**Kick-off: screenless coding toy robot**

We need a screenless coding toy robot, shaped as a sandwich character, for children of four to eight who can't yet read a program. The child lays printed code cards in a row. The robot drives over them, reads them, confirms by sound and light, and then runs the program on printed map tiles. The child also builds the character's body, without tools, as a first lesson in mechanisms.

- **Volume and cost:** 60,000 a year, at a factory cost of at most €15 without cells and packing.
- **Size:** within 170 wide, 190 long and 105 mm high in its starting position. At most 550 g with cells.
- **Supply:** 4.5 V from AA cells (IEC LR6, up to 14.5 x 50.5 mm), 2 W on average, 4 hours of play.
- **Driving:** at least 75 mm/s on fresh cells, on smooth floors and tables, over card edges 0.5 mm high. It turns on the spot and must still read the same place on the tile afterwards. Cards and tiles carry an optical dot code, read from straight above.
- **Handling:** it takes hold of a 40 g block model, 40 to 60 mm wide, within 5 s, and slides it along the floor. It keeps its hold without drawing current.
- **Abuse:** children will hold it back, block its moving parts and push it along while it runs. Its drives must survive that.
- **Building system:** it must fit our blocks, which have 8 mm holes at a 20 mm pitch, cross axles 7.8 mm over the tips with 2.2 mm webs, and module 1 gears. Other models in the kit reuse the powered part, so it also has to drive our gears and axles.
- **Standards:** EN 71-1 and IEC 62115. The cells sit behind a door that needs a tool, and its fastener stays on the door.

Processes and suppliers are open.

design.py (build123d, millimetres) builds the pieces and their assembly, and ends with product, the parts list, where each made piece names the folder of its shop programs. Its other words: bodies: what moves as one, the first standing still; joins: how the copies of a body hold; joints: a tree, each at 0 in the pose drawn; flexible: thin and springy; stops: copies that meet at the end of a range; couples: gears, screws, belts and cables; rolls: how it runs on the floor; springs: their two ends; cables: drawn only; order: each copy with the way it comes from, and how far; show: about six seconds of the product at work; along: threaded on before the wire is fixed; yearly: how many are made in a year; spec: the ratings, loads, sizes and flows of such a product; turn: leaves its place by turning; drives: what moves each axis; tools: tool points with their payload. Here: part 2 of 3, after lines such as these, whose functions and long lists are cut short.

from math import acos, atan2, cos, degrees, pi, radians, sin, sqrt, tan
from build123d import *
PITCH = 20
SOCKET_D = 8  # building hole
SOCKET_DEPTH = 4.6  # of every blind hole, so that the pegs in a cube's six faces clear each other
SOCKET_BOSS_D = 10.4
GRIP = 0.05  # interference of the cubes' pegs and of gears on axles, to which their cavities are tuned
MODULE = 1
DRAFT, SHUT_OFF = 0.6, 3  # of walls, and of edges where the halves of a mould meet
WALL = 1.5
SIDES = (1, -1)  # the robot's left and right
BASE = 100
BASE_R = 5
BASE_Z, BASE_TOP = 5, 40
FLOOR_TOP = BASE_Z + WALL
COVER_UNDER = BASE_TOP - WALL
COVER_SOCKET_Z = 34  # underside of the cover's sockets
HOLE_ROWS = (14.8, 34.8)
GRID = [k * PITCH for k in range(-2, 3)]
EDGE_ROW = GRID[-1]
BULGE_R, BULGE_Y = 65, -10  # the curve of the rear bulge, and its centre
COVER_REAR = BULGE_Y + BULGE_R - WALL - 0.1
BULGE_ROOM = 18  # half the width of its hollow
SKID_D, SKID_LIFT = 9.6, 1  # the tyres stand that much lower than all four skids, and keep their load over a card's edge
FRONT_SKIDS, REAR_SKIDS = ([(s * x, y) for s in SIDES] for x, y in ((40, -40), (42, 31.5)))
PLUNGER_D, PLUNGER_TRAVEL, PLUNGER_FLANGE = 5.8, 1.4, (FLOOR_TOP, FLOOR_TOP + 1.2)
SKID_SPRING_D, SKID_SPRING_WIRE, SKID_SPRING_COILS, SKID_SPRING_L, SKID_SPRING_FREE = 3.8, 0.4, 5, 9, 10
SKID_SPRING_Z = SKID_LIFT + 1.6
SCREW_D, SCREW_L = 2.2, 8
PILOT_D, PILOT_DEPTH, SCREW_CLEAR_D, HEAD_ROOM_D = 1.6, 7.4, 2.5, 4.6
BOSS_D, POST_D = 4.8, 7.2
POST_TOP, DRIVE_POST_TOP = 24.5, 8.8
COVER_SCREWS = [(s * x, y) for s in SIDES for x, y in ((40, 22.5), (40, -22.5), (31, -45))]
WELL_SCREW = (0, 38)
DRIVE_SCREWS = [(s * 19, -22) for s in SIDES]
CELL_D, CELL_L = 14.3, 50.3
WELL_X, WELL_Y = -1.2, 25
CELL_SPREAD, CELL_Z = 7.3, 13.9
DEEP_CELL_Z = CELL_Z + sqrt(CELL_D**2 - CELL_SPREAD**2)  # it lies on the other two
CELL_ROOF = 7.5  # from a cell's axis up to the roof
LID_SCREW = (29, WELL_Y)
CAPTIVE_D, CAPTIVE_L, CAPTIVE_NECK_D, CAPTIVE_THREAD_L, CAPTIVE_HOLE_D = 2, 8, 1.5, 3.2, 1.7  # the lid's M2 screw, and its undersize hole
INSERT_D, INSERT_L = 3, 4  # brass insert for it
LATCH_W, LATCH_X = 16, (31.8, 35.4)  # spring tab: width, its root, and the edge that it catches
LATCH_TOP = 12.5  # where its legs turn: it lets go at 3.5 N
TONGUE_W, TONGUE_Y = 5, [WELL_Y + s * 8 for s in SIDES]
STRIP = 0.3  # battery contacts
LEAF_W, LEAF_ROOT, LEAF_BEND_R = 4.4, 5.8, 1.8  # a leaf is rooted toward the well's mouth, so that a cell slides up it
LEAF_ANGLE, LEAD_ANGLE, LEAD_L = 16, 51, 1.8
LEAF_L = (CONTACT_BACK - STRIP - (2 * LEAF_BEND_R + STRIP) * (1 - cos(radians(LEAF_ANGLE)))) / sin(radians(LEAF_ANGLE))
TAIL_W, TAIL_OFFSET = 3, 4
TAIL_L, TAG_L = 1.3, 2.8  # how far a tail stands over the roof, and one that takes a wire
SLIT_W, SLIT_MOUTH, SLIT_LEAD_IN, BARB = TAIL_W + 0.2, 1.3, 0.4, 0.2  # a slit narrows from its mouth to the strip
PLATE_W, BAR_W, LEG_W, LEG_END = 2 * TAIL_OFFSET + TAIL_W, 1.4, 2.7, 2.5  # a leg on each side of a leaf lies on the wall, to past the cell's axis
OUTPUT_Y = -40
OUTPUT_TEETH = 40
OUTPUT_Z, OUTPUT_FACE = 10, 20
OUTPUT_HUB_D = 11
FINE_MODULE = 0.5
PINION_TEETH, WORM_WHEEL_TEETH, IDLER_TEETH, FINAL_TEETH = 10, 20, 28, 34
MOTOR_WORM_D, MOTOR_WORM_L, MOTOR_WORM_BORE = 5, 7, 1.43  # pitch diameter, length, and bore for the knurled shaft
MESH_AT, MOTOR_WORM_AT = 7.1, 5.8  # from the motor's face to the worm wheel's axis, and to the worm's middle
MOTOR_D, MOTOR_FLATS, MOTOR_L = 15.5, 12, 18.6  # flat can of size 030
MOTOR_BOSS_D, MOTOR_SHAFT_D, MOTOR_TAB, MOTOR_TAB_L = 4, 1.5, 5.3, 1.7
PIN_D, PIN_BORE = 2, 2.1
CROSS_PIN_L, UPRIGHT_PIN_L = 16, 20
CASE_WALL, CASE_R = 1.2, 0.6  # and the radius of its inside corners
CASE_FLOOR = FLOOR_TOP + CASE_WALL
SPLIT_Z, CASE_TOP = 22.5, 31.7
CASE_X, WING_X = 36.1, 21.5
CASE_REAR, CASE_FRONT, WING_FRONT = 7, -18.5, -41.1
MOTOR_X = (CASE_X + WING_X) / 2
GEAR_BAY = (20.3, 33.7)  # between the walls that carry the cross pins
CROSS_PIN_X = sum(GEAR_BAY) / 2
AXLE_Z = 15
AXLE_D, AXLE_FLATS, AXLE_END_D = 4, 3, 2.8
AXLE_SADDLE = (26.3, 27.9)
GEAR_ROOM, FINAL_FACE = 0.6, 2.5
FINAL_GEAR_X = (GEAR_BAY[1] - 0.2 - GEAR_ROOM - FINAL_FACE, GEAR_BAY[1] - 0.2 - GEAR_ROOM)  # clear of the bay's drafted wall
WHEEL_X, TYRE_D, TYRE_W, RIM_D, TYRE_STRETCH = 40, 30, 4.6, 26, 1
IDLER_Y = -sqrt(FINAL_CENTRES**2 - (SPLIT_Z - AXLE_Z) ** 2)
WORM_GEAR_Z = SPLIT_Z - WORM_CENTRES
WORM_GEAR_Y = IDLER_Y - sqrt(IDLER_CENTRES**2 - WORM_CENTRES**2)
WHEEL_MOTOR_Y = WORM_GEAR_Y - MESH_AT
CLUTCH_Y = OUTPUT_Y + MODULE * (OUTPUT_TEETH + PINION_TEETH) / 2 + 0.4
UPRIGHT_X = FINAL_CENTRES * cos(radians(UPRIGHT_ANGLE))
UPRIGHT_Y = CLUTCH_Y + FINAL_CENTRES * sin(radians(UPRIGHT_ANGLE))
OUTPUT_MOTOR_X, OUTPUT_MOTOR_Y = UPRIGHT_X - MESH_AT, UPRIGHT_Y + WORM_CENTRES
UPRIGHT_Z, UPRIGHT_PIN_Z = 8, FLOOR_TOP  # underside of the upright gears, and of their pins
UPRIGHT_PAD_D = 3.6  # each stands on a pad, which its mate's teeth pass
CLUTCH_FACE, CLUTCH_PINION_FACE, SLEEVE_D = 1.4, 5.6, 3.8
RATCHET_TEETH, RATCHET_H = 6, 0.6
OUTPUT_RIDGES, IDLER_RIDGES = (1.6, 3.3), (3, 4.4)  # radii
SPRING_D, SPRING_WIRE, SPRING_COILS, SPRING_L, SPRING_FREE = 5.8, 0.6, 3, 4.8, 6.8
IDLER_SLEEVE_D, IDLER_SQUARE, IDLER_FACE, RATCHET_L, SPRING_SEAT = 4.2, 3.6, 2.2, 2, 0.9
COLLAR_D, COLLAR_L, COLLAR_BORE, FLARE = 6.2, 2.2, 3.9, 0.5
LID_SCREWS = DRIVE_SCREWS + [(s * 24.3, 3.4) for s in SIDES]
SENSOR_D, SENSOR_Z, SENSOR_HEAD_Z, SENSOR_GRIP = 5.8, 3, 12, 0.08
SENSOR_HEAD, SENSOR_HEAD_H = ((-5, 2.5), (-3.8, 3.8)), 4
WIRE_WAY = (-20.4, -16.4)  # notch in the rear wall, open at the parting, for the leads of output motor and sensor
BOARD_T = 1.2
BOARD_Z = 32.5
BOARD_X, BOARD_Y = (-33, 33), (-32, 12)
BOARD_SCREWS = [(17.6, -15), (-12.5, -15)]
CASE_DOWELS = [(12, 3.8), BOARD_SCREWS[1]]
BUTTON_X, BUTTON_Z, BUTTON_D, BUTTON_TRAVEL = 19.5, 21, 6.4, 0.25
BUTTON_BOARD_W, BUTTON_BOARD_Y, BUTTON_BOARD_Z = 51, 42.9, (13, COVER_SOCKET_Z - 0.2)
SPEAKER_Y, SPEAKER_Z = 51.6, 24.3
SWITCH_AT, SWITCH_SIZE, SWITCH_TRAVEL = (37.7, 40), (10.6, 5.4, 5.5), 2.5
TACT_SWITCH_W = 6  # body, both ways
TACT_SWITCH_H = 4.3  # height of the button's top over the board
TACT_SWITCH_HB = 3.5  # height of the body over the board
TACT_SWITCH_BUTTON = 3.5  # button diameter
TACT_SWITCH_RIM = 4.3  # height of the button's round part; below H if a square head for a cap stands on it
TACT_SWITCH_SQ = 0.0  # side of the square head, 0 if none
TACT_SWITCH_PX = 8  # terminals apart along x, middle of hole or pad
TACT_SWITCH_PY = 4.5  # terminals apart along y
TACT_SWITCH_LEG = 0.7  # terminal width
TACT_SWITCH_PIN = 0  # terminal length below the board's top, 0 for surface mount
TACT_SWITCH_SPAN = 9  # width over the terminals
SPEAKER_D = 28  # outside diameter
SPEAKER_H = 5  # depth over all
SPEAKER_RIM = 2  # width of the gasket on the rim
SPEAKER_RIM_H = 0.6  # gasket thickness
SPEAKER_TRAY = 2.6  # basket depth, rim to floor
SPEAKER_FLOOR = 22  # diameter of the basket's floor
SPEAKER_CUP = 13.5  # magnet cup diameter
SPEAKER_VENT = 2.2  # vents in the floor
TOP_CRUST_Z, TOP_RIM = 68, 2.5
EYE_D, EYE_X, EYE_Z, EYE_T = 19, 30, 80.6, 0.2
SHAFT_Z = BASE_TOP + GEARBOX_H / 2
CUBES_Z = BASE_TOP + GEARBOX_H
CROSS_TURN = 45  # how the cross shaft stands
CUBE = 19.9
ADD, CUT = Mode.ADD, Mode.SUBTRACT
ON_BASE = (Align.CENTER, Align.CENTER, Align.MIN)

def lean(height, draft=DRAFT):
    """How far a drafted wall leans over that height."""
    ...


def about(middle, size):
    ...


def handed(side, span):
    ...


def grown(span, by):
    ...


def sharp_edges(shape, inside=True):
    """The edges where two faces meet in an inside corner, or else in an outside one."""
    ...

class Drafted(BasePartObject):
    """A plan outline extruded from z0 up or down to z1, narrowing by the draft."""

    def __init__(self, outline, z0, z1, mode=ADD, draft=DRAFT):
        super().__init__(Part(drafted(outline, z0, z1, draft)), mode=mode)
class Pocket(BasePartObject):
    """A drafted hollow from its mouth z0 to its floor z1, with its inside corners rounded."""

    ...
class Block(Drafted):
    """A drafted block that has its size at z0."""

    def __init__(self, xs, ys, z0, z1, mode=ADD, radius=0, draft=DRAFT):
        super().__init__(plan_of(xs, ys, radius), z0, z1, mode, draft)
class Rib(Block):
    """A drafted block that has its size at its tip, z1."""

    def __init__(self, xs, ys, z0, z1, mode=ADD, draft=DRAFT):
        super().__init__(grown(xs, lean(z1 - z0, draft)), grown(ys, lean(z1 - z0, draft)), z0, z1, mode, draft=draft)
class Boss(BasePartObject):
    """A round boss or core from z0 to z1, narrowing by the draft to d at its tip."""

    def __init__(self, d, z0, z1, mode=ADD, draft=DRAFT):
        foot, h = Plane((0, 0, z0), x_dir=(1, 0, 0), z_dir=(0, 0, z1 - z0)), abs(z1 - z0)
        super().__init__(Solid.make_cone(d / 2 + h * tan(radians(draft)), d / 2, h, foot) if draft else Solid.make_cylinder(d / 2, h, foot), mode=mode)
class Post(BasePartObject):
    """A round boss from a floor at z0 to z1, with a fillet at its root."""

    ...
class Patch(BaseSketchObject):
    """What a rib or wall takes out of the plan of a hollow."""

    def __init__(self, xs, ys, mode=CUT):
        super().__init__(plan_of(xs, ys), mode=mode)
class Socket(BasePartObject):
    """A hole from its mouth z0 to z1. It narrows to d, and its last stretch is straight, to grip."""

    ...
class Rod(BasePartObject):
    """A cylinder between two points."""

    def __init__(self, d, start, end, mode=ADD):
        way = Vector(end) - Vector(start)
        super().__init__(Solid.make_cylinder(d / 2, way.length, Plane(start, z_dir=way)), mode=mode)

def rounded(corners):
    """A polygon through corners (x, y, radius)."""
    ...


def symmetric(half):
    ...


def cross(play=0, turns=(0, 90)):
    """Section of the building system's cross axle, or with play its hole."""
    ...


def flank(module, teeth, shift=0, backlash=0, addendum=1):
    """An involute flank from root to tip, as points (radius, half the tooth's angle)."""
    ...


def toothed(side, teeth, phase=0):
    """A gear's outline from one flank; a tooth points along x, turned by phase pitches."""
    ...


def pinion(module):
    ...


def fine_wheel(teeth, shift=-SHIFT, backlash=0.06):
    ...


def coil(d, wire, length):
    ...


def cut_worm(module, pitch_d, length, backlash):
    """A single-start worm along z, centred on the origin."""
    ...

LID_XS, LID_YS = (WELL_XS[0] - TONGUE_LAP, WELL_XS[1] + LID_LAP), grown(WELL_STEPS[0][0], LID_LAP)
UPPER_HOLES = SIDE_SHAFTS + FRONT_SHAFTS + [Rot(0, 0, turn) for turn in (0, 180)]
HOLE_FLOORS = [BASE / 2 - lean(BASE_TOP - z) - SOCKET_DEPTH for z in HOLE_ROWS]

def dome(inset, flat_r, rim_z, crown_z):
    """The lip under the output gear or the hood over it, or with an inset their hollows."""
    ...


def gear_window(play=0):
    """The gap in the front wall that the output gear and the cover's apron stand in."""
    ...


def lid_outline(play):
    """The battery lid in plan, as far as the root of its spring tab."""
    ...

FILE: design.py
def make_skid_plunger():
    """The tip of a front skid, on z = 0: acetal, to glide on the cards. Its flange lies on the floor, and its spring in the bore."""
    under, top = (z - SKID_LIFT for z in PLUNGER_FLANGE)
    with BuildPart() as part:
        Boss(PLUNGER_D, under, 0)
        with Locations((0, 0, SKID_D / 2)):
            Sphere(SKID_D / 2, mode=Mode.INTERSECT)
        Boss(PLUNGER_D + 1.2, under, top, draft=0)
        Block(about(0, SKID_D), (PLUNGER_D / 2 + 0.1, SKID_D), under, top, CUT, draft=0)  # a flat for the gate's vestige
        Boss(SKID_SPRING_D + 0.2, top, SKID_SPRING_Z - SKID_LIFT, CUT)
    return part.part


def make_skid_spring():  # the room that its coils take as fitted
    return coil(SKID_SPRING_D, SKID_SPRING_WIRE, SKID_SPRING_L)


COVER_SOCKETS = [(x, y) for x in GRID for y in GRID if EDGE_ROW in (abs(x), abs(y)) and not (y == OUTPUT_Y and abs(x) < EDGE_ROW)]  # none over the output gear
HOOD_Z = OUTPUT_Z + OUTPUT_FACE + 0.4


def peg_ways():
    """The room in the cover for a peg in each of the base's upper holes, open below."""
    floor, z, d = HOLE_FLOORS[1], HOLE_ROWS[1], SOCKET_D + 0.1
    with BuildPart() as way:
        Rod(d, (floor - 1, 0, z), (BASE / 2 - WALL, 0, z))
        Rib((floor - 1, BASE / 2), about(0, d), COVER_SOCKET_Z, z, draft=SHUT_OFF)
        Rib((floor, BASE / 2 - WALL - 0.1), about(0, PITCH), COVER_SOCKET_Z, z + d, Mode.INTERSECT)
    return [place * way.part for place in UPPER_HOLES]


def make_base_cover():
    inner, front, leans = BASE - 2 * WALL - 0.2, -BASE / 2, lean(BASE_TOP - HOOD_Z)
    with BuildPart() as apron:  # closes the wall above the output gear
        with BuildSketch(Plane.YZ):
            Polygon((front, HOOD_Z), (front + WALL + 0.2, HOOD_Z), (front + WALL + 0.2 + leans, BASE_TOP), (front + leans, BASE_TOP), align=None)
        extrude(amount=BASE / 2, both=True)
        add(gear_window(0.15), mode=Mode.INTERSECT)
    with BuildPart() as hood:
        add(dome(0, 9.5, HOOD_Z, 36.2))
        Block((-PITCH, PITCH), (-BASE, front + 0.5), 0, BASE_TOP, Mode.INTERSECT, draft=0)
    with BuildPart() as part:
        with BuildSketch(Plane.XY.offset(COVER_UNDER)):
            RectangleRounded(inner, inner, BASE_R - WALL - 0.1)
            with BuildSketch(mode=ADD):
                with Locations((0, BULGE_Y)):
                    Circle(COVER_REAR - BULGE_Y)
                with Locations((0, BASE / 2)):
                    Rectangle(2 * BULGE_ROOM - 0.2, PITCH, mode=Mode.INTERSECT)
        extrude(amount=WALL)
        add(apron.part)
        add(hood.part)
        add(dome(WALL, 9.5, HOOD_Z, 36.2), mode=CUT)
        for side in SIDES:  # they stand on the drive over each axle, and pass the body's weight to the wheels
            Rib(handed(side, (BOARD_X[1] + 0.7, CASE_X - 0.6)), (-1, 1), COVER_UNDER, CASE_TOP)
        with Locations(*UPPER_HOLES):  # arches that carry on the holes in the walls
            Block((HOLE_FLOORS[1] - 1.2, inner / 2), about(0, SOCKET_BOSS_D), COVER_UNDER, COVER_SOCKET_Z)
        with Locations(*COVER_SOCKETS):
            Boss(SOCKET_BOSS_D, COVER_UNDER, COVER_SOCKET_Z)
            Socket(SOCKET_D, BASE_TOP, BASE_TOP - SOCKET_DEPTH)
        add(peg_ways(), mode=CUT)
        with Locations((0, OUTPUT_Y)):  # upper bearing of the output gear
            Boss(OUTPUT_HUB_D + 2.2, COVER_UNDER, COVER_UNDER - 3)
            Boss(OUTPUT_HUB_D - 0.35, COVER_UNDER - 3, COVER_UNDER, CUT)
            Boss(SOCKET_D + 0.3, BASE_TOP, COVER_UNDER, CUT)
        for x, y in COVER_SCREWS + [WELL_SCREW]:  # screw bosses, most of them under a socket
            with Locations((x, y)):
                Boss(BOSS_D, COVER_UNDER if y < -EDGE_ROW else COVER_SOCKET_Z, POST_TOP)
                Boss(PILOT_D, POST_TOP, COVER_SOCKET_Z, CUT)
                if y < -EDGE_ROW:
                    Boss(2.4, BASE_TOP, COVER_SOCKET_Z + 1.3, CUT)
        for width, reach in ((4, 2.6), (1.1, 4.4)):  # a T-shaped post keeps the switch in its pocket
            Rib(about(SWITCH_AT[0] + 1, width), (SWITCH_AT[1] + 1.3, SWITCH_AT[1] + reach), COVER_SOCKET_Z, FLOOR_TOP + SWITCH_SIZE[2] + 0.25)
    return part.part


def make_battery_lid():
    (root, edge), top = LATCH_X, LATCH_TOP
    with BuildPart() as part:
        Drafted(lid_outline(0), BASE_Z, FLOOR_TOP, draft=0)
        with BuildSketch(Plane.XZ.offset(-WELL_Y)):  # U-shaped spring tab with its barb
            with BuildLine():
                Polyline((root + 0.1, top), (root, FLOOR_TOP), (root, BASE_Z), (root + 1, BASE_Z), (root + 1.1, top))
                ThreePointArc((root + 1.1, top), (root + 1.7, top + 0.6), (root + 2.3, top))
                Polyline((root + 2.3, top), (root + 2.4, BASE_Z - 0.6), (edge - 0.2, BASE_Z - 0.6), (edge - 0.2, FLOOR_TOP + 0.05), (edge + 0.6, FLOOR_TOP + 0.05), (edge + 0.6, FLOOR_TOP + 0.55), (edge - 0.25, FLOOR_TOP + 2.6), (root + 3.3, top))
                ThreePointArc((root + 3.3, top), (root + 1.7, top + 1.6), (root + 0.1, top))
            make_face()
        extrude(amount=LATCH_W / 2, both=True)
        for side in SIDES:  # the tab's ends lean
            Block((root - 1, edge + 2), handed(side, (side * WELL_Y + LATCH_W / 2, side * WELL_Y + LATCH_W)), FLOOR_TOP, top + 2, CUT, draft=-SHUT_OFF)
        for side in SIDES:  # cradles between the two outer cells
            with BuildSketch(Plane.YZ.offset(WELL_X + side * 16)):
                with Locations((WELL_Y, FLOOR_TOP)):
                    Trapezoid(8.4, 3.6, 46.6, align=(Align.CENTER, Align.MIN))
            extrude(amount=0.6, both=True)
        for y in TONGUE_Y:  # tongues that hook over the floor
            with BuildSketch(Plane.XZ.offset(-y)):
                x = LID_XS[0]
                Polygon((x + 1.6, FLOOR_TOP), (x + 1.2, FLOOR_TOP + 1.3), (x - 1.6, FLOOR_TOP + 1.3), (x - 1.6, FLOOR_TOP + 0.4), (x, FLOOR_TOP + 0.1), (x, FLOOR_TOP), align=None)
            extrude(amount=TONGUE_W / 2, both=True)
        with Locations(LID_SCREW):  # the screw's thread is driven through once, and then keeps it on the lid
            Boss(CAPTIVE_HOLE_D, BASE_Z, FLOOR_TOP, CUT)
    return part.part


def leaf_path():
    """Mid-line of a contact leaf as (out of the wall, height over the cell's axis): from its root, up and out to the cell, and back."""
    radius = LEAF_BEND_R + STRIP / 2
    with BuildLine() as path:
        root = JernArc((STRIP / 2, -LEAF_ROOT), (0, 1), radius, -LEAF_ANGLE)
        leaf = PolarLine(root @ 1, LEAF_L, direction=root % 1)
        ridge = JernArc(leaf @ 1, leaf % 1, radius, LEAD_ANGLE)
        PolarLine(ridge @ 1, LEAD_L, direction=ridge % 1)
    return path.wire()


DIAGONAL = (-CELL_SPREAD, CELL_Z - DEEP_CELL_Z)
END_CONTACT = {"leaves": [(0, 0)], "tails": [(TAIL_OFFSET, 0)]}
LEVEL_BRIDGE = {"leaves": [(side * CELL_SPREAD, 0) for side in SIDES], "tails": [(side * (CELL_SPREAD + TAIL_OFFSET), 0) for side in SIDES]}
SLANT_BRIDGE = {"leaves": [(0, 0), DIAGONAL], "tails": [(-TAIL_OFFSET, 0), (DIAGONAL[0] - TAIL_OFFSET, DIAGONAL[1])]}


def contact_web(leaves, tails):
    """The flat part of a contact, seen from the cell: a bar at the leaves' roots, legs that take their push to the wall, and tails whose barbs bite in the roof."""
    levels, foot, half = sorted({level for _, level in leaves}), -LEAF_ROOT - BAR_W, TAIL_W / 2
    barb, tip = CELL_ROOF + SLIT_LEAD_IN + 0.1, CELL_ROOF + WALL + (TAIL_L if len(leaves) > 1 else TAG_L)
    edge = [(LEG_W / 2 - 0.15, 0), (LEG_W / 2 - 0.15, CELL_ROOF - 2.5), (half + 1, CELL_ROOF - 1.2), (half + 1, CELL_ROOF), (half, CELL_ROOF), (half, barb), (half + BARB, barb), (half + BARB, barb + 0.4), (half, barb + 1.2), (half, tip - 0.8), (half - 0.6, tip)]
    with BuildSketch() as web:
        for level in levels:
            edges = [u + side * PLATE_W / 2 for u, v in leaves if v == level for side in SIDES]
            with Locations((min(edges), level + foot)):
                Rectangle(max(edges) - min(edges), BAR_W, align=Align.MIN)
        with Locations(*[(u + side * (PLATE_W - LEG_W) / 2, level + foot) for u, level in leaves for side in SIDES]):
            Rectangle(LEG_W, LEG_END - foot, align=(Align.CENTER, Align.MIN))
        with Locations(*tails):
            Polygon(*edge, *[(-u, v) for u, v in edge[::-1]], align=None)
        if len(levels) > 1:  # riser from the lower cell's inner leg to the deep cell's bar
            with Locations((leaves[1][0] + (PLATE_W - LEG_W) / 2, levels[0])):
                Rectangle(LEG_W, foot - levels[0], align=(Align.CENTER, Align.MIN))
    return web.sketch


def contact(leaves, tails):
    """A stamped battery contact, its back on z = 0 and its leaves toward +z."""
    section = trace(leaf_path(), STRIP)
    with BuildPart() as part:
        extrude(contact_web(leaves, tails), STRIP, dir=(0, 0, 1))
        for u, v in leaves:
            extrude(Plane((u, v, 0), x_dir=(0, 0, 1), z_dir=(-1, 0, 0)) * section, LEAF_W / 2, both=True)
    return part.part


def make_end_contact():
    return contact(**END_CONTACT)


def make_level_bridge_contact():
    return contact(**LEVEL_BRIDGE)


def make_slant_bridge_contact():
    return contact(**SLANT_BRIDGE)


CAP_FLANGE = 1  # thickness


def make_button_cap():
    with BuildPart() as part:
        Boss(BUTTON_D - 0.1, CAP_FLANGE, 6.4)
        fillet(part.edges().sort_by(Axis.Z)[-1], 0.9)
        Boss(BUTTON_D + 2, 0, CAP_FLANGE)
        Boss(2.4, 0, 4.6, CUT)
    return part.part



CASE_CEILING = CASE_TOP - CASE_WALL
UPRIGHTS = [(0, CLUTCH_Y), (UPRIGHT_X, UPRIGHT_Y)]
UPRIGHT_GEAR_L = SPLIT_Z + 1.8 - UPRIGHT_Z
CLUTCH_L = CLUTCH_FACE + CLUTCH_PINION_FACE + SPRING_L + COLLAR_L
PIN_SLOTS = [(CROSS_PIN_X - CROSS_PIN_L / 2 - 0.3, GEAR_BAY[0] + 0.3), (GEAR_BAY[1] - 0.3, CROSS_PIN_X + CROSS_PIN_L / 2 + 0.3)]
DEEP_SEATS = [  # span in x, y, height and diameter of the seats that lie under the parting
    *[(xs, WORM_GEAR_Y, WORM_GEAR_Z, PIN_D + 0.05) for xs in PIN_SLOTS],
    (grown(AXLE_SADDLE, 0.3), 0, AXLE_Z, AXLE_END_D + 0.2),
]
AXLE_SEAT_D = AXLE_D + 0.2  # in the case's side wall
BULKHEAD_SLANT = 0.5  # the end of the output motor's bulkhead follows the clutch gear's rim


def case_outline(inset, radius=0):
    x, wing, rear, front, tip = CASE_X - inset, WING_X + inset, CASE_REAR - inset, CASE_FRONT + inset, WING_FRONT + inset
    return symmetric([(wing, front, 0), (wing, tip, radius), (x, tip, radius), (x, rear, radius)])


def case_notches(outside):
    """The notches in the walls of the drive case or its lid, from the parting toward that height."""
    way = 1 if outside > SPLIT_Z else -1
    with BuildPart() as notches:
        for side in SIDES:  # ways out for the motors' tabs
            Block(about(side * MOTOR_X, MOTOR_BOSS_D + 0.6), about(WING_FRONT, 4), SPLIT_Z, SPLIT_Z + way * (MOTOR_TAB + 1.5), draft=SHUT_OFF)
        Rib((-8.9, 8.9), about(CASE_FRONT + 0.5, 3), SPLIT_Z, outside - way * CASE_WALL, draft=SHUT_OFF)  # the clutch reaches out to the output gear
        Block(WIRE_WAY, about(CASE_REAR, 4), SPLIT_Z, SPLIT_Z + (3 if way > 0 else -1), draft=SHUT_OFF)
    return notches.part


def wheel_ways():
    """The notches in the drive case's walls for each wheel's axle and gear."""
    with BuildPart() as ways:
        with BuildSketch(Plane.YZ):
            with BuildLine():
                bed = CenterArc((0, AXLE_Z), AXLE_SEAT_D / 2, 180 + SHUT_OFF, 180 - 2 * SHUT_OFF)
                mouth = (bed @ 1).X + lean(SPLIT_Z - (bed @ 1).Y, SHUT_OFF)
                Polyline(bed @ 1, (mouth, SPLIT_Z), (-mouth, SPLIT_Z), bed @ 0)
            make_face()
        extrude(amount=CASE_X + 2, both=True)
        Block(about(0, 2 * CASE_X + 2), about(0, PITCH), SPLIT_Z, CASE_FLOOR, Mode.INTERSECT, draft=SHUT_OFF)
        Block(about(0, 2 * (CASE_X - CASE_WALL - 0.6)), about(0, PITCH), SPLIT_Z, CASE_FLOOR, CUT, draft=0)
        for side in SIDES:
            Rib(handed(side, grown(FINAL_GEAR_X, GEAR_ROOM)), about(CASE_REAR - 0.6, 3), SPLIT_Z, CASE_FLOOR, draft=SHUT_OFF)
    return ways.part


def case_plan(lid):
    """The inside of the drive case or its lid at the parting, less the walls and bosses that stand in it."""
    wing, rear, front = (WING_X, CASE_X), CASE_REAR, CASE_FRONT
    with BuildSketch() as plan:
        add(case_outline(CASE_WALL))
        for side in SIDES:
            Patch(handed(side, (GEAR_BAY[0], WING_X + CASE_WALL)), (front + CASE_WALL - 0.3, front + 2), ADD)  # room for the worm gear's pinion
            Patch(handed(side, wing), (WHEEL_MOTOR_Y + 0.1, WHEEL_MOTOR_Y + 1.2))  # the motor's bulkhead
            Patch(handed(side, (GEAR_BAY[0] - 2.7, GEAR_BAY[0])), (front, IDLER_Y + 2.4))  # walls that carry the cross pins
            Patch(handed(side, (GEAR_BAY[1], CASE_X)), (WHEEL_MOTOR_Y + 1, IDLER_Y + 2.4))
            Patch(handed(side, AXLE_SADDLE), (-3, rear))
        x0, x1, end = OUTPUT_MOTOR_X + 0.1, OUTPUT_MOTOR_X + 1.2, OUTPUT_MOTOR_Y - 3.05
        Polygon((x0, end if lid else end + BULKHEAD_SLANT), (x1, end), (x1, rear), (x0, rear), align=None, mode=CUT)  # the output motor's bulkhead and cradle
        Patch(about(OUTPUT_MOTOR_X - MOTOR_L + 3, 1.1), (front, rear))
        bosses = [(x, y, BOSS_D if lid else BOSS_D - 0.4) for x, y in CASE_DOWELS + BOARD_SCREWS[:lid]]
        for x, y, d in bosses + [(x, y, POST_D - 0.5 if lid else BOSS_D) for x, y in LID_SCREWS[2:]]:  # each is joined to the nearest wall
            with Locations((x, y)):
                Circle(d / 2, mode=CUT)
            Patch(about(x, d), (y, rear) if y > 0 else (front, y))
    return plan.sketch


def case_half(outside):
    """What the drive case and its lid share: a tray from the parting to that height, with the seats of motors and pins."""
    way = 1 if outside > SPLIT_Z else -1
    floor, wing = outside - way * CASE_WALL, (WING_X + 0.6, CASE_X - 0.6)
    wheel_motor_rear, output_motor_rear = WHEEL_MOTOR_Y - MOTOR_L, OUTPUT_MOTOR_X - MOTOR_L
    with BuildPart() as motor_room:
        Cylinder(MOTOR_D / 2 + 0.1, 3, rotation=(0, 90, 0))
        Box(4, 2 * MOTOR_D, MOTOR_FLATS + 0.2, mode=Mode.INTERSECT)
    with BuildPart() as half:
        Drafted(case_outline(0, CASE_WALL + CASE_R), SPLIT_Z, outside)
        Pocket(case_plan(way > 0), SPLIT_Z, floor, CASE_R)
        for side in SIDES:  # a cradle for each wheel's motor
            Rib(handed(side, wing), about(wheel_motor_rear + 3, 1.1), floor, SPLIT_Z + way * 4.5)
        fillet([edge for edge in sharp_edges(half.part) if edge.center().Y < WHEEL_MOTOR_Y and abs(edge.center().Z - SPLIT_Z) > 4.6], CASE_R / 2)
        for side in SIDES:
            x = side * MOTOR_X
            Rod(MOTOR_BOSS_D + 0.1, (x, WHEEL_MOTOR_Y - 1, SPLIT_Z), (x, WHEEL_MOTOR_Y + 2, SPLIT_Z), CUT)
            for x0, x1 in PIN_SLOTS:
                Rod(PIN_D + 0.05, (side * x0, IDLER_Y, SPLIT_Z), (side * x1, IDLER_Y, SPLIT_Z), CUT)
        Rod(MOTOR_BOSS_D + 0.1, (OUTPUT_MOTOR_X - 1, OUTPUT_MOTOR_Y, SPLIT_Z), (OUTPUT_MOTOR_X + 2, OUTPUT_MOTOR_Y, SPLIT_Z), CUT)
        with Locations((output_motor_rear + 3, OUTPUT_MOTOR_Y, SPLIT_Z)):
            add(motor_room.part, mode=CUT)
        with Locations(*[Location((side * MOTOR_X, wheel_motor_rear + 3, SPLIT_Z), (0, 0, 90)) * Rot(90, 0, 0) for side in SIDES]):
            add(motor_room.part, mode=CUT)
        add(case_notches(outside), mode=CUT)
    return half.part


def sensor_seat():
    """The sensor is pressed down on a boss, between a cheek and two ribs whose draft wedges its head square to the wheels."""
    (tail, _), (front, rear), top = *SENSOR_HEAD, SENSOR_HEAD_Z + SENSOR_HEAD_H
    boss_r = SENSOR_D / 2 + 1.3
    with BuildPart() as seat:
        Rib((tail, OUTPUT_MOTOR_X + 0.6), (front - 1.2, front), CASE_FLOOR, top - 0.5)
        for x in (tail + 0.7, 1):
            Rib(about(x, 1.2), (rear, CASE_REAR - 0.6), CASE_FLOOR, top - 0.5)
        Block(about(0, 20), grown((front, rear), 0.5), top - 0.5, top - 1.7, CUT, draft=30)  # lead-in
        Boss(2 * boss_r, CASE_FLOOR, SENSOR_HEAD_Z)
        Rib((-3, 3.6), (front - 0.6, -2), CASE_FLOOR, SENSOR_HEAD_Z)
    return seat.part


def with_ears(half, width, radius, z1):
    """The drive case or its lid with an ear of that width round each drive screw, from the parting to z1."""
    with BuildPart() as part:
        add(half)
        for side, (x, y) in zip(SIDES, DRIVE_SCREWS):
            (x0, x1), (y0, y1) = (x - side * width / 2, side * (WING_X + 0.6)), (y - width / 2, CASE_FRONT + 0.6)
            Drafted(rounded([(x0, y0, radius), (x1, y0, 0), (x1, y1, 0), (x0, y1, 0)][::side]), SPLIT_Z, z1)
        roots = [edge for edge in sharp_edges(part.part) if abs(edge.center().X) < WING_X + 0.3 and edge.center().Y < CASE_FRONT + 0.3]
        fillet([edge for edge in roots if edge.bounding_box().size.Z > 5], CASE_R)
    return part.part

def skid_ears():
    """A tube on a web over each front skid: its spring seats in it, and its plunger stops on it."""
    stop, seat, bore = PLUNGER_FLANGE[1] + PLUNGER_TRAVEL, SKID_SPRING_Z + SKID_SPRING_L, SKID_SPRING_D + 0.2
    with BuildSketch() as plan:
        for side, (x, y) in zip(SIDES, FRONT_SKIDS):
            with Locations((x, y)):
                Circle(bore / 2 + CASE_WALL + lean(SPLIT_Z - stop))
            Patch(sorted((side * (CASE_X - CASE_WALL / 2), x)), (y - 0.4, y + 2), ADD)
    with BuildPart() as ears:
        Drafted(plan.sketch, SPLIT_Z, stop)
        with Locations(*FRONT_SKIDS):
            Boss(bore, SPLIT_Z, seat + CASE_WALL, CUT)
            Boss(bore, stop, seat, CUT)
            Boss(bore, stop, stop + 0.5, CUT, draft=45)  # leads the spring in
    return ears.part


def make_drive_case():
    with BuildPart() as part:
        add(with_ears(case_half(FLOOR_TOP), BOSS_D, CASE_R, DRIVE_POST_TOP))
        add(skid_ears())
        for side, (x, y) in zip(SIDES, DRIVE_SCREWS):  # the ears stand on the housing's posts, which reach in under these
            Rib(handed(side, (WING_X + 0.6, WING_X + 2.5)), about(y, POST_D + 0.8), CASE_FLOOR, DRIVE_POST_TOP + CASE_WALL)
        with Locations(*UPRIGHTS):
            Boss(UPRIGHT_PAD_D, CASE_FLOOR, UPRIGHT_Z)
            Boss(PIN_D - 0.03, UPRIGHT_Z, UPRIGHT_PIN_Z, CUT, draft=0)  # the pin is pressed through, and stands on the housing's floor
        add(sensor_seat())
        Socket(SENSOR_D - SENSOR_GRIP, SENSOR_HEAD_Z, FLOOR_TOP)
        Block(about(OUTPUT_MOTOR_X - MOTOR_L + 3, 3), about(OUTPUT_MOTOR_Y, 4), SPLIT_Z, SENSOR_HEAD_Z, CUT)  # way for the sensor's cable
        for side in SIDES:
            for xs, y, z, d in DEEP_SEATS:
                Rib(handed(side, xs), about(y, d), SPLIT_Z, z, CUT)
                Rod(d, (side * xs[0], y, z), (side * xs[1], y, z), CUT)
            Block(handed(side, grown(FINAL_GEAR_X, GEAR_ROOM)), (-6.2, 5.4), CASE_FLOOR + CASE_R, FLOOR_TOP, CUT)  # the wheel gear passes the floor and the wall's rounded root
        add(wheel_ways(), mode=CUT)
        with Locations(*LID_SCREWS):
            Boss(PILOT_D, SPLIT_Z, SPLIT_Z - PILOT_DEPTH, CUT)
        with Locations(*DRIVE_SCREWS):
            Boss(POST_D + 0.2, FLOOR_TOP, DRIVE_POST_TOP, CUT)
            Boss(PILOT_D, DRIVE_POST_TOP, SPLIT_Z - PILOT_DEPTH, CUT)
        with Locations(*CASE_DOWELS):
            Boss(PIN_D + 0.1, SPLIT_Z, SPLIT_Z - 2.5, CUT, draft=0)
            Boss(PIN_D, FLOOR_TOP, SPLIT_Z - 7, CUT)
        with Locations(*LID_SCREWS[2:]):
            Boss(2.6, FLOOR_TOP, SPLIT_Z - PILOT_DEPTH - CASE_WALL, CUT)
    return part.part


def make_drive_case_lid():
    rear = OUTPUT_MOTOR_X - MOTOR_L
    with BuildPart() as part:
        add(with_ears(case_half(CASE_TOP), POST_D, POST_D / 2, CASE_TOP))
        for side in SIDES:  # tongues that close the deep seats
            for xs, y, z, d in DEEP_SEATS:
                xs = (xs[0] + 0.15, GEAR_BAY[0]) if xs == PIN_SLOTS[0] else (GEAR_BAY[1], xs[1] - 0.15) if xs == PIN_SLOTS[1] else grown(xs, -0.3)
                Block(handed(side, xs), about(y, d), SPLIT_Z, z + d / 2)
            Block(handed(side, (CASE_X - CASE_WALL, CASE_X)), about(0, AXLE_SEAT_D), SPLIT_Z, AXLE_Z + AXLE_SEAT_D / 2)
        Rib((rear - 1.2, rear - 0.15), about(OUTPUT_MOTOR_Y + 1, 5), CASE_CEILING, SPLIT_Z + 2.5)  # end stop of the output motor
        for place, length in zip(UPRIGHTS, (CLUTCH_L, UPRIGHT_GEAR_L + 0.25)):
            with Locations(place):
                Post(BOSS_D - 0.4, CASE_CEILING, UPRIGHT_Z + length + 0.3)
                Boss(PIN_D + 0.1, UPRIGHT_Z + length, UPRIGHT_PIN_Z + UPRIGHT_PIN_L + 0.55, CUT, draft=3)  # the taper finds the pin's top, and holds it
        with Locations(*CASE_DOWELS):
            Boss(PIN_D - 0.2, SPLIT_Z, SPLIT_Z - 2, draft=3)
        with Locations(*BOARD_SCREWS):
            Boss(BOSS_D, CASE_TOP, BOARD_Z)
            Boss(PILOT_D, BOARD_Z, BOARD_Z - PILOT_DEPTH, CUT)
        with Locations((0, 3), *[(side * 31, y) for side in SIDES for y in (3, -28)]):  # the board rests on these
            Boss(2.4, CASE_TOP, BOARD_Z)
        with Locations(*LID_SCREWS):
            Boss(HEAD_ROOM_D, CASE_TOP, SPLIT_Z + WALL, CUT)
            Boss(SCREW_CLEAR_D, SPLIT_Z + WALL, SPLIT_Z, CUT)
    return part.part


def make_motor_worm():
    with BuildPart() as part:
        add(cut_worm(FINE_MODULE, MOTOR_WORM_D, MOTOR_WORM_L, 0.05))
        Cylinder(MOTOR_WORM_BORE / 2, MOTOR_WORM_L, mode=CUT)
    return part.part


PINION_HUB_D = 6.4
BAY_L = GEAR_BAY[1] - GEAR_BAY[0] - 0.4  # length of a gear that fills the bay
BAY_X = GEAR_BAY[0] + 0.2
WORM_WHEEL_FACE = 2.2
WORM_WHEEL_X = FINAL_GEAR_X[0] - GEAR_ROOM - 0.1 - WORM_WHEEL_FACE  # inner face; its teeth pass beside the wheel gear's at either end of their play


def pin_bore(length):
    """The bore of a gear on its pin: it narrows from both ends to the middle."""
    with BuildPart() as bore:
        for end in (0, length):
            Boss(PIN_BORE, end, length / 2)
    return bore.part


def make_wheel_worm_gear():
    wheel = WORM_WHEEL_X - BAY_X
    with BuildPart() as part:
        Drafted(pinion(FINE_MODULE), 0, wheel, draft=0)
        Drafted(fine_wheel(WORM_WHEEL_TEETH, 0), wheel, wheel + WORM_WHEEL_FACE, draft=0)
        Boss(4, wheel + WORM_WHEEL_FACE, BAY_L)
        add(pin_bore(BAY_L), mode=CUT)
    return part.part


def ratchet(radii):
    """Ridges with flanks at 45 degrees, standing on z = 0: they lift a gear against its spring when the drive is blocked or forced."""
    with BuildSketch(Plane.YZ) as ridge:
        Polygon((-RATCHET_H - 0.15, 0), (RATCHET_H + 0.15, 0), (0.15, RATCHET_H), (-0.15, RATCHET_H), align=None)
    with BuildPart() as ridges:
        with PolarLocations(radii[0], RATCHET_TEETH):
            add(Solid.extrude(ridge.sketch.face(), (radii[1] - radii[0], 0, 0)))
    return ridges.part


# The idler is the wheel's clutch. From its inner end: ratchet, gear, spring, and the pinion, whose sleeve runs through them.
IDLER_SPRING_Z = RATCHET_L + IDLER_FACE - SPRING_SEAT
IDLER_FLANGE = (IDLER_SPRING_Z + SPRING_L, FINAL_GEAR_X[0] - GEAR_ROOM - 0.1 - BAY_X)
IDLER_FLARE = (IDLER_SLEEVE_D + 0.6, 0.6)  # diameter and depth


def idler_square(play):
    with BuildSketch() as section:
        Circle((IDLER_SLEEVE_D + play) / 2)
        Rectangle(IDLER_SQUARE + play, IDLER_SQUARE + play, mode=Mode.INTERSECT)
    return section.sketch


def idler_pinion(staked):
    """Its square end is moulded a little longer, and hot-staked into the ratchet's countersink."""
    end, (rim, depth) = 0 if staked else -0.2, IDLER_FLARE
    with BuildPart() as part:
        Drafted(pinion(FINE_MODULE), IDLER_FLANGE[1], BAY_L, draft=0)
        Boss(PINION_HUB_D, *IDLER_FLANGE[::-1])
        Boss(IDLER_SLEEVE_D, IDLER_FLANGE[0], RATCHET_L)
        Drafted(idler_square(-0.02), RATCHET_L, end, draft=0)
        if staked:
            Cone(rim / 2, rim / 2 - depth, depth, align=ON_BASE)
        Boss(PIN_BORE, end, BAY_L / 2, CUT)
        Boss(PIN_BORE, BAY_L, BAY_L / 2, CUT)
    return part.part


def make_idler_pinion():
    return idler_pinion(True)


def make_idler_gear():
    with BuildPart() as part:
        Drafted(fine_wheel(IDLER_TEETH), 0, IDLER_FACE, draft=0)
        Boss(IDLER_SLEEVE_D + 0.15, 0, IDLER_FACE, CUT)
        Boss(SPRING_D + 0.2, IDLER_FACE, IDLER_FACE - SPRING_SEAT, CUT)
        add(ratchet(grown(IDLER_RIDGES, 0.15)), mode=CUT)
    return part.part


def make_idler_ratchet():
    rim, depth = IDLER_FLARE
    with BuildPart() as part:
        Boss(2 * IDLER_RIDGES[1] + 0.6, RATCHET_L, 0.3)
        Boss(rim + 1, 0.3, 0)
        with Locations((0, 0, RATCHET_L)):
            add(ratchet(IDLER_RIDGES))
        Drafted(idler_square(0.04), 0, RATCHET_L, CUT, draft=0)
        Cone(rim / 2, rim / 2 - depth, depth, align=ON_BASE, mode=CUT)
    return part.part


def flatted(play):
    with BuildSketch() as section:
        Circle((AXLE_D + play) / 2)
        Rectangle(2 * AXLE_D, AXLE_FLATS + play, mode=Mode.INTERSECT)
    return section.sketch


WHEEL_GEAR_HUB = (AXLE_SADDLE[1] + 0.6, CASE_X - CASE_WALL - 0.25)


def make_wheel_gear():
    hub, teeth = ([x - WHEEL_X for x in span] for span in (WHEEL_GEAR_HUB, FINAL_GEAR_X))
    with BuildPart() as part:
        Drafted(fine_wheel(FINAL_TEETH), *teeth, draft=0)
        for root, end in zip(teeth, hub):
            Boss(AXLE_D + 2.6, root, end)
        Drafted(flatted(-GRIP), *hub, CUT, draft=0)
    return part.part


def make_wheel():
    """Axis along z, which points outward; the tyre's middle is at z = 0."""
    back, web, shoulder, hub_end = -TYRE_W / 2 - 0.9, -TYRE_W / 2 + 0.7, CASE_X + 0.2 - WHEEL_X, 7.7
    with BuildSketch() as dish:  # between rim, hub and four spokes
        Circle(RIM_D / 2 - WALL)
        Circle(SOCKET_BOSS_D / 2 + 0.2, mode=CUT)
        with PolarLocations(0, 2, 45, 180):
            Rectangle(RIM_D, 1, mode=CUT)
    with BuildPart() as part:
        Boss(RIM_D + 1.6, back, -TYRE_W / 2)  # flange
        Boss(RIM_D, -TYRE_W / 2, TYRE_W / 2)
        Pocket(dish.sketch, TYRE_W / 2, web)
        Boss(SOCKET_BOSS_D, TYRE_W / 2, hub_end)
        Drafted(cross(0.25), hub_end, web, CUT)  # takes a cross axle of the kit
        Boss(AXLE_D + 3, back, shoulder)
        Boss(AXLE_D, shoulder, WHEEL_GEAR_HUB[1] - WHEEL_X)
        Drafted(flatted(0), WHEEL_GEAR_HUB[1] - WHEEL_X, WHEEL_GEAR_HUB[0] - WHEEL_X, draft=0)
        Boss(AXLE_END_D, WHEEL_GEAR_HUB[0] - WHEEL_X, AXLE_SADDLE[0] - 0.2 - WHEEL_X)
        chamfer(part.edges().sort_by(Axis.Z)[0], 0.3)
    return part.part


def make_tyre():
    with BuildPart() as part:
        Cylinder(TYRE_D / 2, TYRE_W)
        fillet(part.edges().filter_by(GeomType.CIRCLE), 0.8)
        Cylinder((RIM_D - TYRE_STRETCH) / 2, TYRE_W, mode=CUT)  # drawn as moulded: stretched 4% on the rim, it is 0.8 larger
    return part.part


def make_output_worm_gear():
    wheel = SPLIT_Z - UPRIGHT_Z - WORM_WHEEL_FACE / 2
    with BuildPart() as part:
        Drafted(pinion(FINE_MODULE), 0, 3, draft=0)
        Boss(PINION_HUB_D, wheel, 3)
        Drafted(fine_wheel(WORM_WHEEL_TEETH, 0, 0.01), wheel + WORM_WHEEL_FACE, wheel)
        Boss(4, wheel + WORM_WHEEL_FACE, UPRIGHT_GEAR_L)
        add(pin_bore(UPRIGHT_GEAR_L), mode=CUT)
    return part.part


def clutch_gear(staked):
    """Its sleeve is moulded a little longer, and hot-staked into the collar's countersink."""
    length, rim = CLUTCH_L + (0 if staked else 0.26), COLLAR_BORE / 2 + FLARE
    with BuildPart() as part:
        Drafted(fine_wheel(FINAL_TEETH), 0, CLUTCH_FACE, draft=0)
        Boss(SLEEVE_D, CLUTCH_FACE, CLUTCH_L - COLLAR_L)
        Boss(SLEEVE_D, CLUTCH_L - COLLAR_L, length, draft=0)
        if staked:
            with Locations((0, 0, CLUTCH_L)):
                Cone(SLEEVE_D / 2, rim, rim - SLEEVE_D / 2, align=(Align.CENTER, Align.CENTER, Align.MAX))
        with Locations((0, 0, CLUTCH_FACE)):
            add(ratchet(OUTPUT_RIDGES))
        add(pin_bore(length), mode=CUT)
    return part.part


def make_clutch_gear():
    return clutch_gear(True)


def make_clutch_pinion():
    with BuildPart() as part:
        Drafted(pinion(MODULE), 0, CLUTCH_PINION_FACE, draft=0)
        Boss(SLEEVE_D + 0.3, 0, CLUTCH_PINION_FACE, CUT)
        add(ratchet(grown(OUTPUT_RIDGES, 0.15)), mode=CUT)
    return part.part


def make_clutch_spring():  # the room that its coils take as fitted
    return coil(SPRING_D, SPRING_WIRE, SPRING_L)


def make_clutch_collar():
    with BuildPart() as part:
        Cylinder(COLLAR_D / 2, COLLAR_L, align=ON_BASE)
        Cylinder(COLLAR_BORE / 2, COLLAR_L, align=ON_BASE, mode=CUT)
        for edge, size in zip(part.edges().filter_by(GeomType.CIRCLE).group_by(SortBy.RADIUS)[0].sort_by(Axis.Z), (0.2, FLARE)):
            chamfer(edge, size)
    return part.part


OUTPUT_FOOT, SPLINES = FLOOR_TOP + 0.6 - OUTPUT_Z, (16, 24)  # from the gear's underside


def make_output_gear():
    """A translucent cup round the lamp."""
    foot, top = OUTPUT_FOOT, COVER_UNDER - 0.3 - OUTPUT_Z
    with BuildSketch() as cup:
        Circle(MODULE * OUTPUT_TEETH / 2 - 2.9)
    with BuildPart() as part:
        Drafted(toothed(flank(MODULE, OUTPUT_TEETH, 0.08, 0), OUTPUT_TEETH, 0.5), 0, OUTPUT_FACE)
        with BuildSketch(Plane.XZ):  # the teeth's upper ends are eased
            tip = MODULE * (OUTPUT_TEETH / 2 + 1)
            Polygon((tip - 1.6, OUTPUT_FACE), (tip + 0.4, OUTPUT_FACE - 1), (tip + 0.4, OUTPUT_FACE), align=None)
        revolve(axis=Axis.Z, mode=CUT)
        Pocket(cup.sketch, OUTPUT_FACE, 1.8)
        Post(OUTPUT_HUB_D - 2 * lean(top - 1.8), 1.8, top)
        Boss(OUTPUT_HUB_D, 0, foot)
        Boss(SOCKET_D, foot, SPLINES[0], CUT)
        Boss(SOCKET_D, top, SPLINES[1], CUT)
        Drafted(cross(0.25, (0, 45, 90, 135)), *SPLINES[::-1], CUT)  # takes a cross axle in eight places
    return part.part


# ---------------------------------------------------------------- boards and bought parts


def make_main_board():
    with BuildPart() as part:
        Block(BOARD_X, BOARD_Y, 0, BOARD_T, radius=2, draft=0)
        with Locations(*BOARD_SCREWS):
            Hole(SCREW_CLEAR_D / 2)
    return part.part


def make_button_board():
    with BuildPart() as part:
        Block(about(0, BUTTON_BOARD_W), [z - BUTTON_Z for z in BUTTON_BOARD_Z], 0, BOARD_T, radius=0.5, draft=0)
    return part.part


def make_motor():
    """Can and end cap behind z = 0; flats toward y, tabs on x."""
    with BuildPart() as part:
        Boss(MOTOR_D, 0, -MOTOR_L, draft=0)
        Box(2 * MOTOR_D, MOTOR_FLATS, 3 * MOTOR_L, mode=Mode.INTERSECT)
        fillet(part.edges().group_by(Axis.Z)[-1], 0.6)
        chamfer(part.edges().group_by(Axis.Z)[0], 0.3)
        Boss(MOTOR_BOSS_D, -MOTOR_L - 0.6, 1, draft=0)
        with Locations(*[(side * MOTOR_TAB, 0, -MOTOR_L - MOTOR_TAB_L / 2) for side in SIDES]):
            Box(0.3, 1.6, MOTOR_TAB_L)
        Boss(MOTOR_SHAFT_D + 0.06, 1, -MOTOR_L + 1, CUT, draft=0)
    return part.part


def make_motor_shaft():  # its knurl is drawn plain
    with BuildPart() as part:
        Boss(MOTOR_SHAFT_D, 1.1 - MOTOR_L, MOTOR_WORM_AT + MOTOR_WORM_L / 2, draft=0)
        chamfer(part.edges().sort_by(Axis.Z)[-1], 0.2)
    return part.part


def make_optical_sensor():
    """Lens tube with its infrared lamps, and a head with the image chip, which stands on z = 0."""
    with BuildPart() as part:
        Boss(SENSOR_D, 0, SENSOR_Z - SENSOR_HEAD_Z, draft=0)
        chamfer(part.edges().sort_by(Axis.Z)[0], 0.6)
        Block(*SENSOR_HEAD, 0, SENSOR_HEAD_H, radius=0.5, draft=0)
        Boss(3.2, SENSOR_Z - SENSOR_HEAD_Z, SENSOR_Z - SENSOR_HEAD_Z + 2, CUT, draft=10)
    return part.part


def make_speaker_basket():
    a, b, g = SPEAKER_D / 2 - SPEAKER_RIM - 0.8, SPEAKER_FLOOR / 2, -SPEAKER_RIM_H
    with BuildPart() as basket:
        with BuildSketch(Plane.XZ):  # 0.5 mm sheet, pressed to a tray with a flat rim
            with BuildLine():
                Polyline((0, -SPEAKER_TRAY), (b, -SPEAKER_TRAY), (a, g), (SPEAKER_D / 2, g), (SPEAKER_D / 2, g - 0.5), (a + 0.5, g - 0.5), (b + 0.4, -SPEAKER_TRAY - 0.5), (0, -SPEAKER_TRAY - 0.5), close=True)
            make_face()
        revolve(axis=Axis.Z)
        with PolarLocations((SPEAKER_CUP + SPEAKER_FLOOR) / 4, 6):
            Cylinder(SPEAKER_VENT / 2, 100, mode=Mode.SUBTRACT)
        with Locations((0, 0, -SPEAKER_H)):
            Cylinder(SPEAKER_CUP / 2, SPEAKER_H - SPEAKER_TRAY, align=(Align.CENTER, Align.CENTER, Align.MIN))  # the magnet in its cup
        fillet(basket.edges().group_by(Axis.Z)[0], 0.5)
    return basket.part


def make_speaker_cone():
    a, g, c = SPEAKER_D / 2 - SPEAKER_RIM, -SPEAKER_RIM_H, SPEAKER_CUP * 0.36
    roll, low = 0.07 * SPEAKER_D, -SPEAKER_TRAY + 0.6
    with BuildPart() as cone:
        with BuildSketch(Plane.XZ):  # rim, roll, cone and dome: one curve drawn twice, 0.25 mm apart
            with BuildLine():
                for up in (0, 0.25):
                    Line((a - 0.02, g + up), (a - 0.8, g + up))
                    ThreePointArc((a - 0.8, g + up), (a - 0.8 - roll / 2, g + up + 0.1 * roll), (a - 0.8 - roll, g + up))
                    Line((a - 0.8 - roll, g + up), (c, low + up))
                    ThreePointArc((c, low + up), (c / 2, low + up + 0.19 * c), (0, low + up + 0.25 * c))
                Line((a - 0.02, g), (a - 0.02, g + 0.25))
                Line((0, low + 0.25 * c), (0, low + 0.25 * c + 0.25))
            make_face()
        revolve(axis=Axis.Z)
    return cone.part


def make_speaker_gasket():
    with BuildPart() as gasket:
        Cylinder(SPEAKER_D / 2, SPEAKER_RIM_H, align=(Align.CENTER, Align.CENTER, Align.MAX))
        Cylinder(SPEAKER_D / 2 - SPEAKER_RIM, SPEAKER_RIM_H, align=(Align.CENTER, Align.CENTER, Align.MAX), mode=Mode.SUBTRACT)
    return gasket.part


def make_speaker_terminals():
    wide = (SPEAKER_FLOOR - SPEAKER_CUP) / 2 - 0.6
    with BuildPart() as terminals:
        with Locations((0, -(SPEAKER_FLOOR + SPEAKER_CUP) / 4, -SPEAKER_TRAY - 0.5)):
            Box(SPEAKER_CUP * 0.38, wide, 0.6, align=(Align.CENTER, Align.CENTER, Align.MAX))
        with Locations((-SPEAKER_CUP * 0.1, -(SPEAKER_FLOOR + SPEAKER_CUP) / 4, -SPEAKER_TRAY - 1.1), (SPEAKER_CUP * 0.1, -(SPEAKER_FLOOR + SPEAKER_CUP) / 4, -SPEAKER_TRAY - 1.1)):
            Cylinder(min(wide, SPEAKER_CUP * 0.2) * 0.4, 0.2, align=(Align.CENTER, Align.CENTER, Align.MAX))  # solder
    return terminals.part


SPEAKER_TABS = [(side * SPEAKER_CUP * 0.1, -(SPEAKER_FLOOR + SPEAKER_CUP) / 4, -SPEAKER_TRAY - 1.3) for side in SIDES]
SWITCH_PIN_PITCH, SWITCH_PIN_L = 3, 3


def make_slide_switch():
    """Its face on z = 0, the pins toward +z."""
    with BuildPart() as part:
        Box(*SWITCH_SIZE, align=ON_BASE)
        Box(SWITCH_TRAVEL + 2.4, 2.4, 1.5, align=ON_BASE, mode=CUT)
        with Locations(*[(k * SWITCH_PIN_PITCH, 0, SWITCH_SIZE[2]) for k in (-1, 0, 1)]):
            Box(1, 0.4, SWITCH_PIN_L, align=ON_BASE)
    return part.part


def make_slide_switch_lever():
    with BuildPart() as part:
        Block((-1.2, 1.2), (-1.1, 1.1), 1.45, -2.6, draft=0)
    return part.part


def make_tact_switch_body():
    side, pin = TACT_SWITCH_W / 2, TACT_SWITCH_PX / 2
    leg = [(side - 0.3, 1), (side - 0.3, 1.3), (side + 0.7, 1.3), (side + 0.7, 0.3), (TACT_SWITCH_SPAN / 2, 0.3), (TACT_SWITCH_SPAN / 2, 0), (side + 0.4, 0), (side + 0.4, 1)]
    if TACT_SWITCH_PIN:  # kinked, so that it holds in the board until it is soldered
        leg = [(side - 0.3, 1), (side - 0.3, 1.3), (pin + 0.15, 1.3), (pin + 0.15, 0), (TACT_SWITCH_SPAN / 2, -1), (pin + 0.15, -2), (pin + 0.1, -TACT_SWITCH_PIN),
               (pin - 0.1, -TACT_SWITCH_PIN), (pin - 0.15, -2), (TACT_SWITCH_SPAN / 2 - 0.3, -1), (pin - 0.15, 0), (pin - 0.15, 1)]
    with BuildPart() as body:
        with Locations((0, 0, (TACT_SWITCH_HB - 0.4) / 2)):
            Box(TACT_SWITCH_W, TACT_SWITCH_W, TACT_SWITCH_HB - 0.4)
        with Locations((0, 0, TACT_SWITCH_HB - 0.2)):
            Box(TACT_SWITCH_W - 0.3, TACT_SWITCH_W - 0.3, 0.4)  # the steel cover
        with Locations(*[(s * 0.38 * TACT_SWITCH_W, t * 0.38 * TACT_SWITCH_W, TACT_SWITCH_HB + 0.1) for s in (-1, 1) for t in (-1, 1)]):
            Cylinder(0.07 * TACT_SWITCH_W, 0.2)  # the pegs that rivet it on
        with Locations((0, 0, TACT_SWITCH_HB)):
            Cylinder(TACT_SWITCH_BUTTON / 2 + 0.1, 2.6, mode=Mode.SUBTRACT)
        for y in (-TACT_SWITCH_PY / 2, TACT_SWITCH_PY / 2):
            with BuildSketch(Plane.XZ.offset(y)):
                with BuildLine():
                    Polyline(*leg, close=True)
                make_face()
                mirror(about=Plane.YZ)
            extrude(amount=TACT_SWITCH_LEG / 2, both=True)
    return body.part


def make_tact_switch_button():
    with BuildPart() as button:
        with Locations((0, 0, TACT_SWITCH_HB - 0.8)):
            Cylinder(TACT_SWITCH_BUTTON / 2, TACT_SWITCH_RIM - TACT_SWITCH_HB + 0.8, align=(Align.CENTER, Align.CENTER, Align.MIN))
        chamfer(button.faces().sort_by(Axis.Z)[-1].edges(), 0.15)
        if TACT_SWITCH_SQ:
            with Locations((0, 0, (TACT_SWITCH_RIM + TACT_SWITCH_H) / 2)):
                Box(TACT_SWITCH_SQ, TACT_SWITCH_SQ, TACT_SWITCH_H - TACT_SWITCH_RIM)  # a cap presses onto it
    return button.part


def make_lamp():
    """A 5 mm lamp, its flange on z = 0."""  # its four leads, which pass through the board, are left off
    with BuildPart() as part:
        Boss(5, 0, 8.6, draft=0)
        fillet(part.edges().sort_by(Axis.Z)[-1], 2.4)
        Boss(5.8, 0, 1, draft=0)
    return part.part


EZMATE, EZMATE_SLIM, PICO_LOCK = (1.2, 3, 4.6, 1.6), (1.2, 3.3, 4.7, 1.2), (1.5, 5.3, 6.1, 2)  # pitch, width beyond the pins, length, height


def plug(ways, series):
    """A keyed low plug in its socket; the wires leave toward +y."""
    pitch, ends, length, height = series
    with BuildPart() as part:
        Box(pitch * (ways - 1) + ends, length, height, align=ON_BASE)
        with Locations((0, -length / 2, height)):
            Box(1, 1.2, 1, mode=CUT)  # key
    return part.part


def make_plug_2_way():
    return plug(2, EZMATE)


def make_plug_3_way():
    return plug(3, EZMATE)


def make_plug_4_way():
    return plug(4, EZMATE)


def make_battery_plug():
    return plug(2, PICO_LOCK)


def make_switch_plug():
    return plug(3, PICO_LOCK)


def make_loudspeaker_plug():
    return plug(2, EZMATE_SLIM)


def make_cell():
    with BuildPart() as part:
        Cylinder(CELL_D / 2, CELL_L - 1.2, align=ON_BASE)
        fillet(part.edges().filter_by(GeomType.CIRCLE), 0.5)
        Cylinder(2.55, CELL_L, align=ON_BASE)
    return part.part


def make_screw():
    with BuildPart() as part:
        with BuildSketch(Plane.XZ):
            Polygon((0, 1.8), (1.4, 1.8), (2.1, 1.05), (2.1, 0), (SCREW_D / 2, 0), (SCREW_D / 2, 1.76 - SCREW_L), (0.2, -SCREW_L), (0, -SCREW_L), align=None)
        revolve(axis=Axis.Z)
        for turn in (0, 90):
            with Locations(Location((0, 0, 1.8), (0, 0, turn))):
                Box(2.2, 0.5, 2, mode=CUT)
    return part.part


def make_captive_screw():
    """Its neck turns free in the lid, and its thread can't pass back."""
    r, neck, thread = CAPTIVE_D / 2, CAPTIVE_NECK_D / 2, CAPTIVE_THREAD_L - CAPTIVE_L
    with BuildPart() as part:
        with BuildSketch(Plane.XZ):
            Polygon((0, 1.6), (1.2, 1.6), (2, 0.7), (2, 0), (neck, 0), (neck, thread), (r, thread), (r, 0.25 - CAPTIVE_L), (r - 0.25, -CAPTIVE_L), (0, -CAPTIVE_L), align=None)
        revolve(axis=Axis.Z)
        for turn in (0, 90):
            with Locations(Location((0, 0, 1.6), (0, 0, turn))):
                Box(2, 0.5, 2, mode=CUT)
    return part.part


def make_insert():
    with BuildPart() as part:
        Boss(INSERT_D, 0, -INSERT_L, draft=0)
        Boss(CAPTIVE_D, 0, -INSERT_L, CUT, draft=0)
    return part.part


def pin(length):
    with BuildPart() as part:
        Cylinder(PIN_D / 2, length, align=ON_BASE)
        chamfer(part.edges().filter_by(GeomType.CIRCLE), 0.2)
    return part.part


def make_cross_pin():
    return pin(CROSS_PIN_L)


def make_upright_pin():
    return pin(UPRIGHT_PIN_L)


# ---------------------------------------------------------------- where the pieces stand

X, Y, Z = Vector(1, 0, 0), Vector(0, 1, 0), Vector(0, 0, 1)


def at(origin, z_dir=Z, x_dir=X):
    return Plane(origin, x_dir=x_dir, z_dir=z_dir).location


def across(side, x, y, z, tooth=0):
    """A gear of a wheel drive: its axis points outward, and a tooth at that angle from +y toward +z."""
    return at((side * x, y, z), X * side, Y.rotate(Axis.X, tooth))


def meshed(tooth, teeth, mate_teeth, toward):
    """The angle of a tooth of the mating gear, which lies toward that (u, v)."""
    line = degrees(atan2(toward[1], toward[0]))
    return line + 180 + (180 - (tooth - line) * teeth) / mate_teeth


def worm_on(motor, tooth_offset=0):
    """A motor's worm, turned so that its groove takes the tooth that stands so far past the mesh, on the motor's +x."""
    return motor * Pos(0, 0, MOTOR_WORM_AT) * Rot(0, 0, -360 * (MESH_AT + tooth_offset - MOTOR_WORM_AT) / (pi * FINE_MODULE))


IDLER_TURN = meshed(90, PINION_TEETH, IDLER_TEETH, (IDLER_Y - WORM_GEAR_Y, SPLIT_Z - WORM_GEAR_Z))
WHEEL_TURN = meshed(IDLER_TURN, PINION_TEETH, FINAL_TEETH, (-IDLER_Y, AXLE_Z - SPLIT_Z))
CLUTCH_TURN = -90  # a tooth of its pinion points at the output gear
UPRIGHT_TURN = meshed(CLUTCH_TURN, FINAL_TEETH, PINION_TEETH, (UPRIGHT_X, UPRIGHT_Y - CLUTCH_Y))
UPRIGHT_OFFSET = -radians(UPRIGHT_TURN - 90) * FINE_MODULE * WORM_WHEEL_TEETH / 2
MOTORS = [at((side * MOTOR_X, WHEEL_MOTOR_Y, SPLIT_Z), Y, -Z) for side in SIDES] + [at((OUTPUT_MOTOR_X, OUTPUT_MOTOR_Y, SPLIT_Z), X, -Y)]
IDLERS = [across(side, BAY_X, IDLER_Y, SPLIT_Z, IDLER_TURN) for side in SIDES]
WHEELS = [across(side, WHEEL_X, 0, AXLE_Z, WHEEL_TURN) for side in SIDES]
CLUTCH = Pos(0, CLUTCH_Y, UPRIGHT_Z) * Rot(0, 0, CLUTCH_TURN)
CLUTCH_SPRINGS = [*[place * Pos(0, 0, IDLER_SPRING_Z) for place in IDLERS], CLUTCH * Pos(0, 0, CLUTCH_FACE + CLUTCH_PINION_FACE)]
APEX = Vector(0, OUTPUT_Y, SHAFT_Z)
CROSS_SHAFT = at(APEX, -Y) * Rot(0, 0, CROSS_TURN)
BUTTONS = [at((side * BUTTON_X, BUTTON_BOARD_Y, BUTTON_Z), Y, Z) for side in SIDES]
SPEAKER = at((0, SPEAKER_Y, SPEAKER_Z), Y)
EYE_LEAN = lean(EYE_Z - TOP_CRUST_Z)
FRONT_CUBES = [x for x in (PITCH, -PITCH, EDGE_ROW, -EDGE_ROW)]
CUBE_Z = CUBES_Z + CUBE / 2 + 0.05
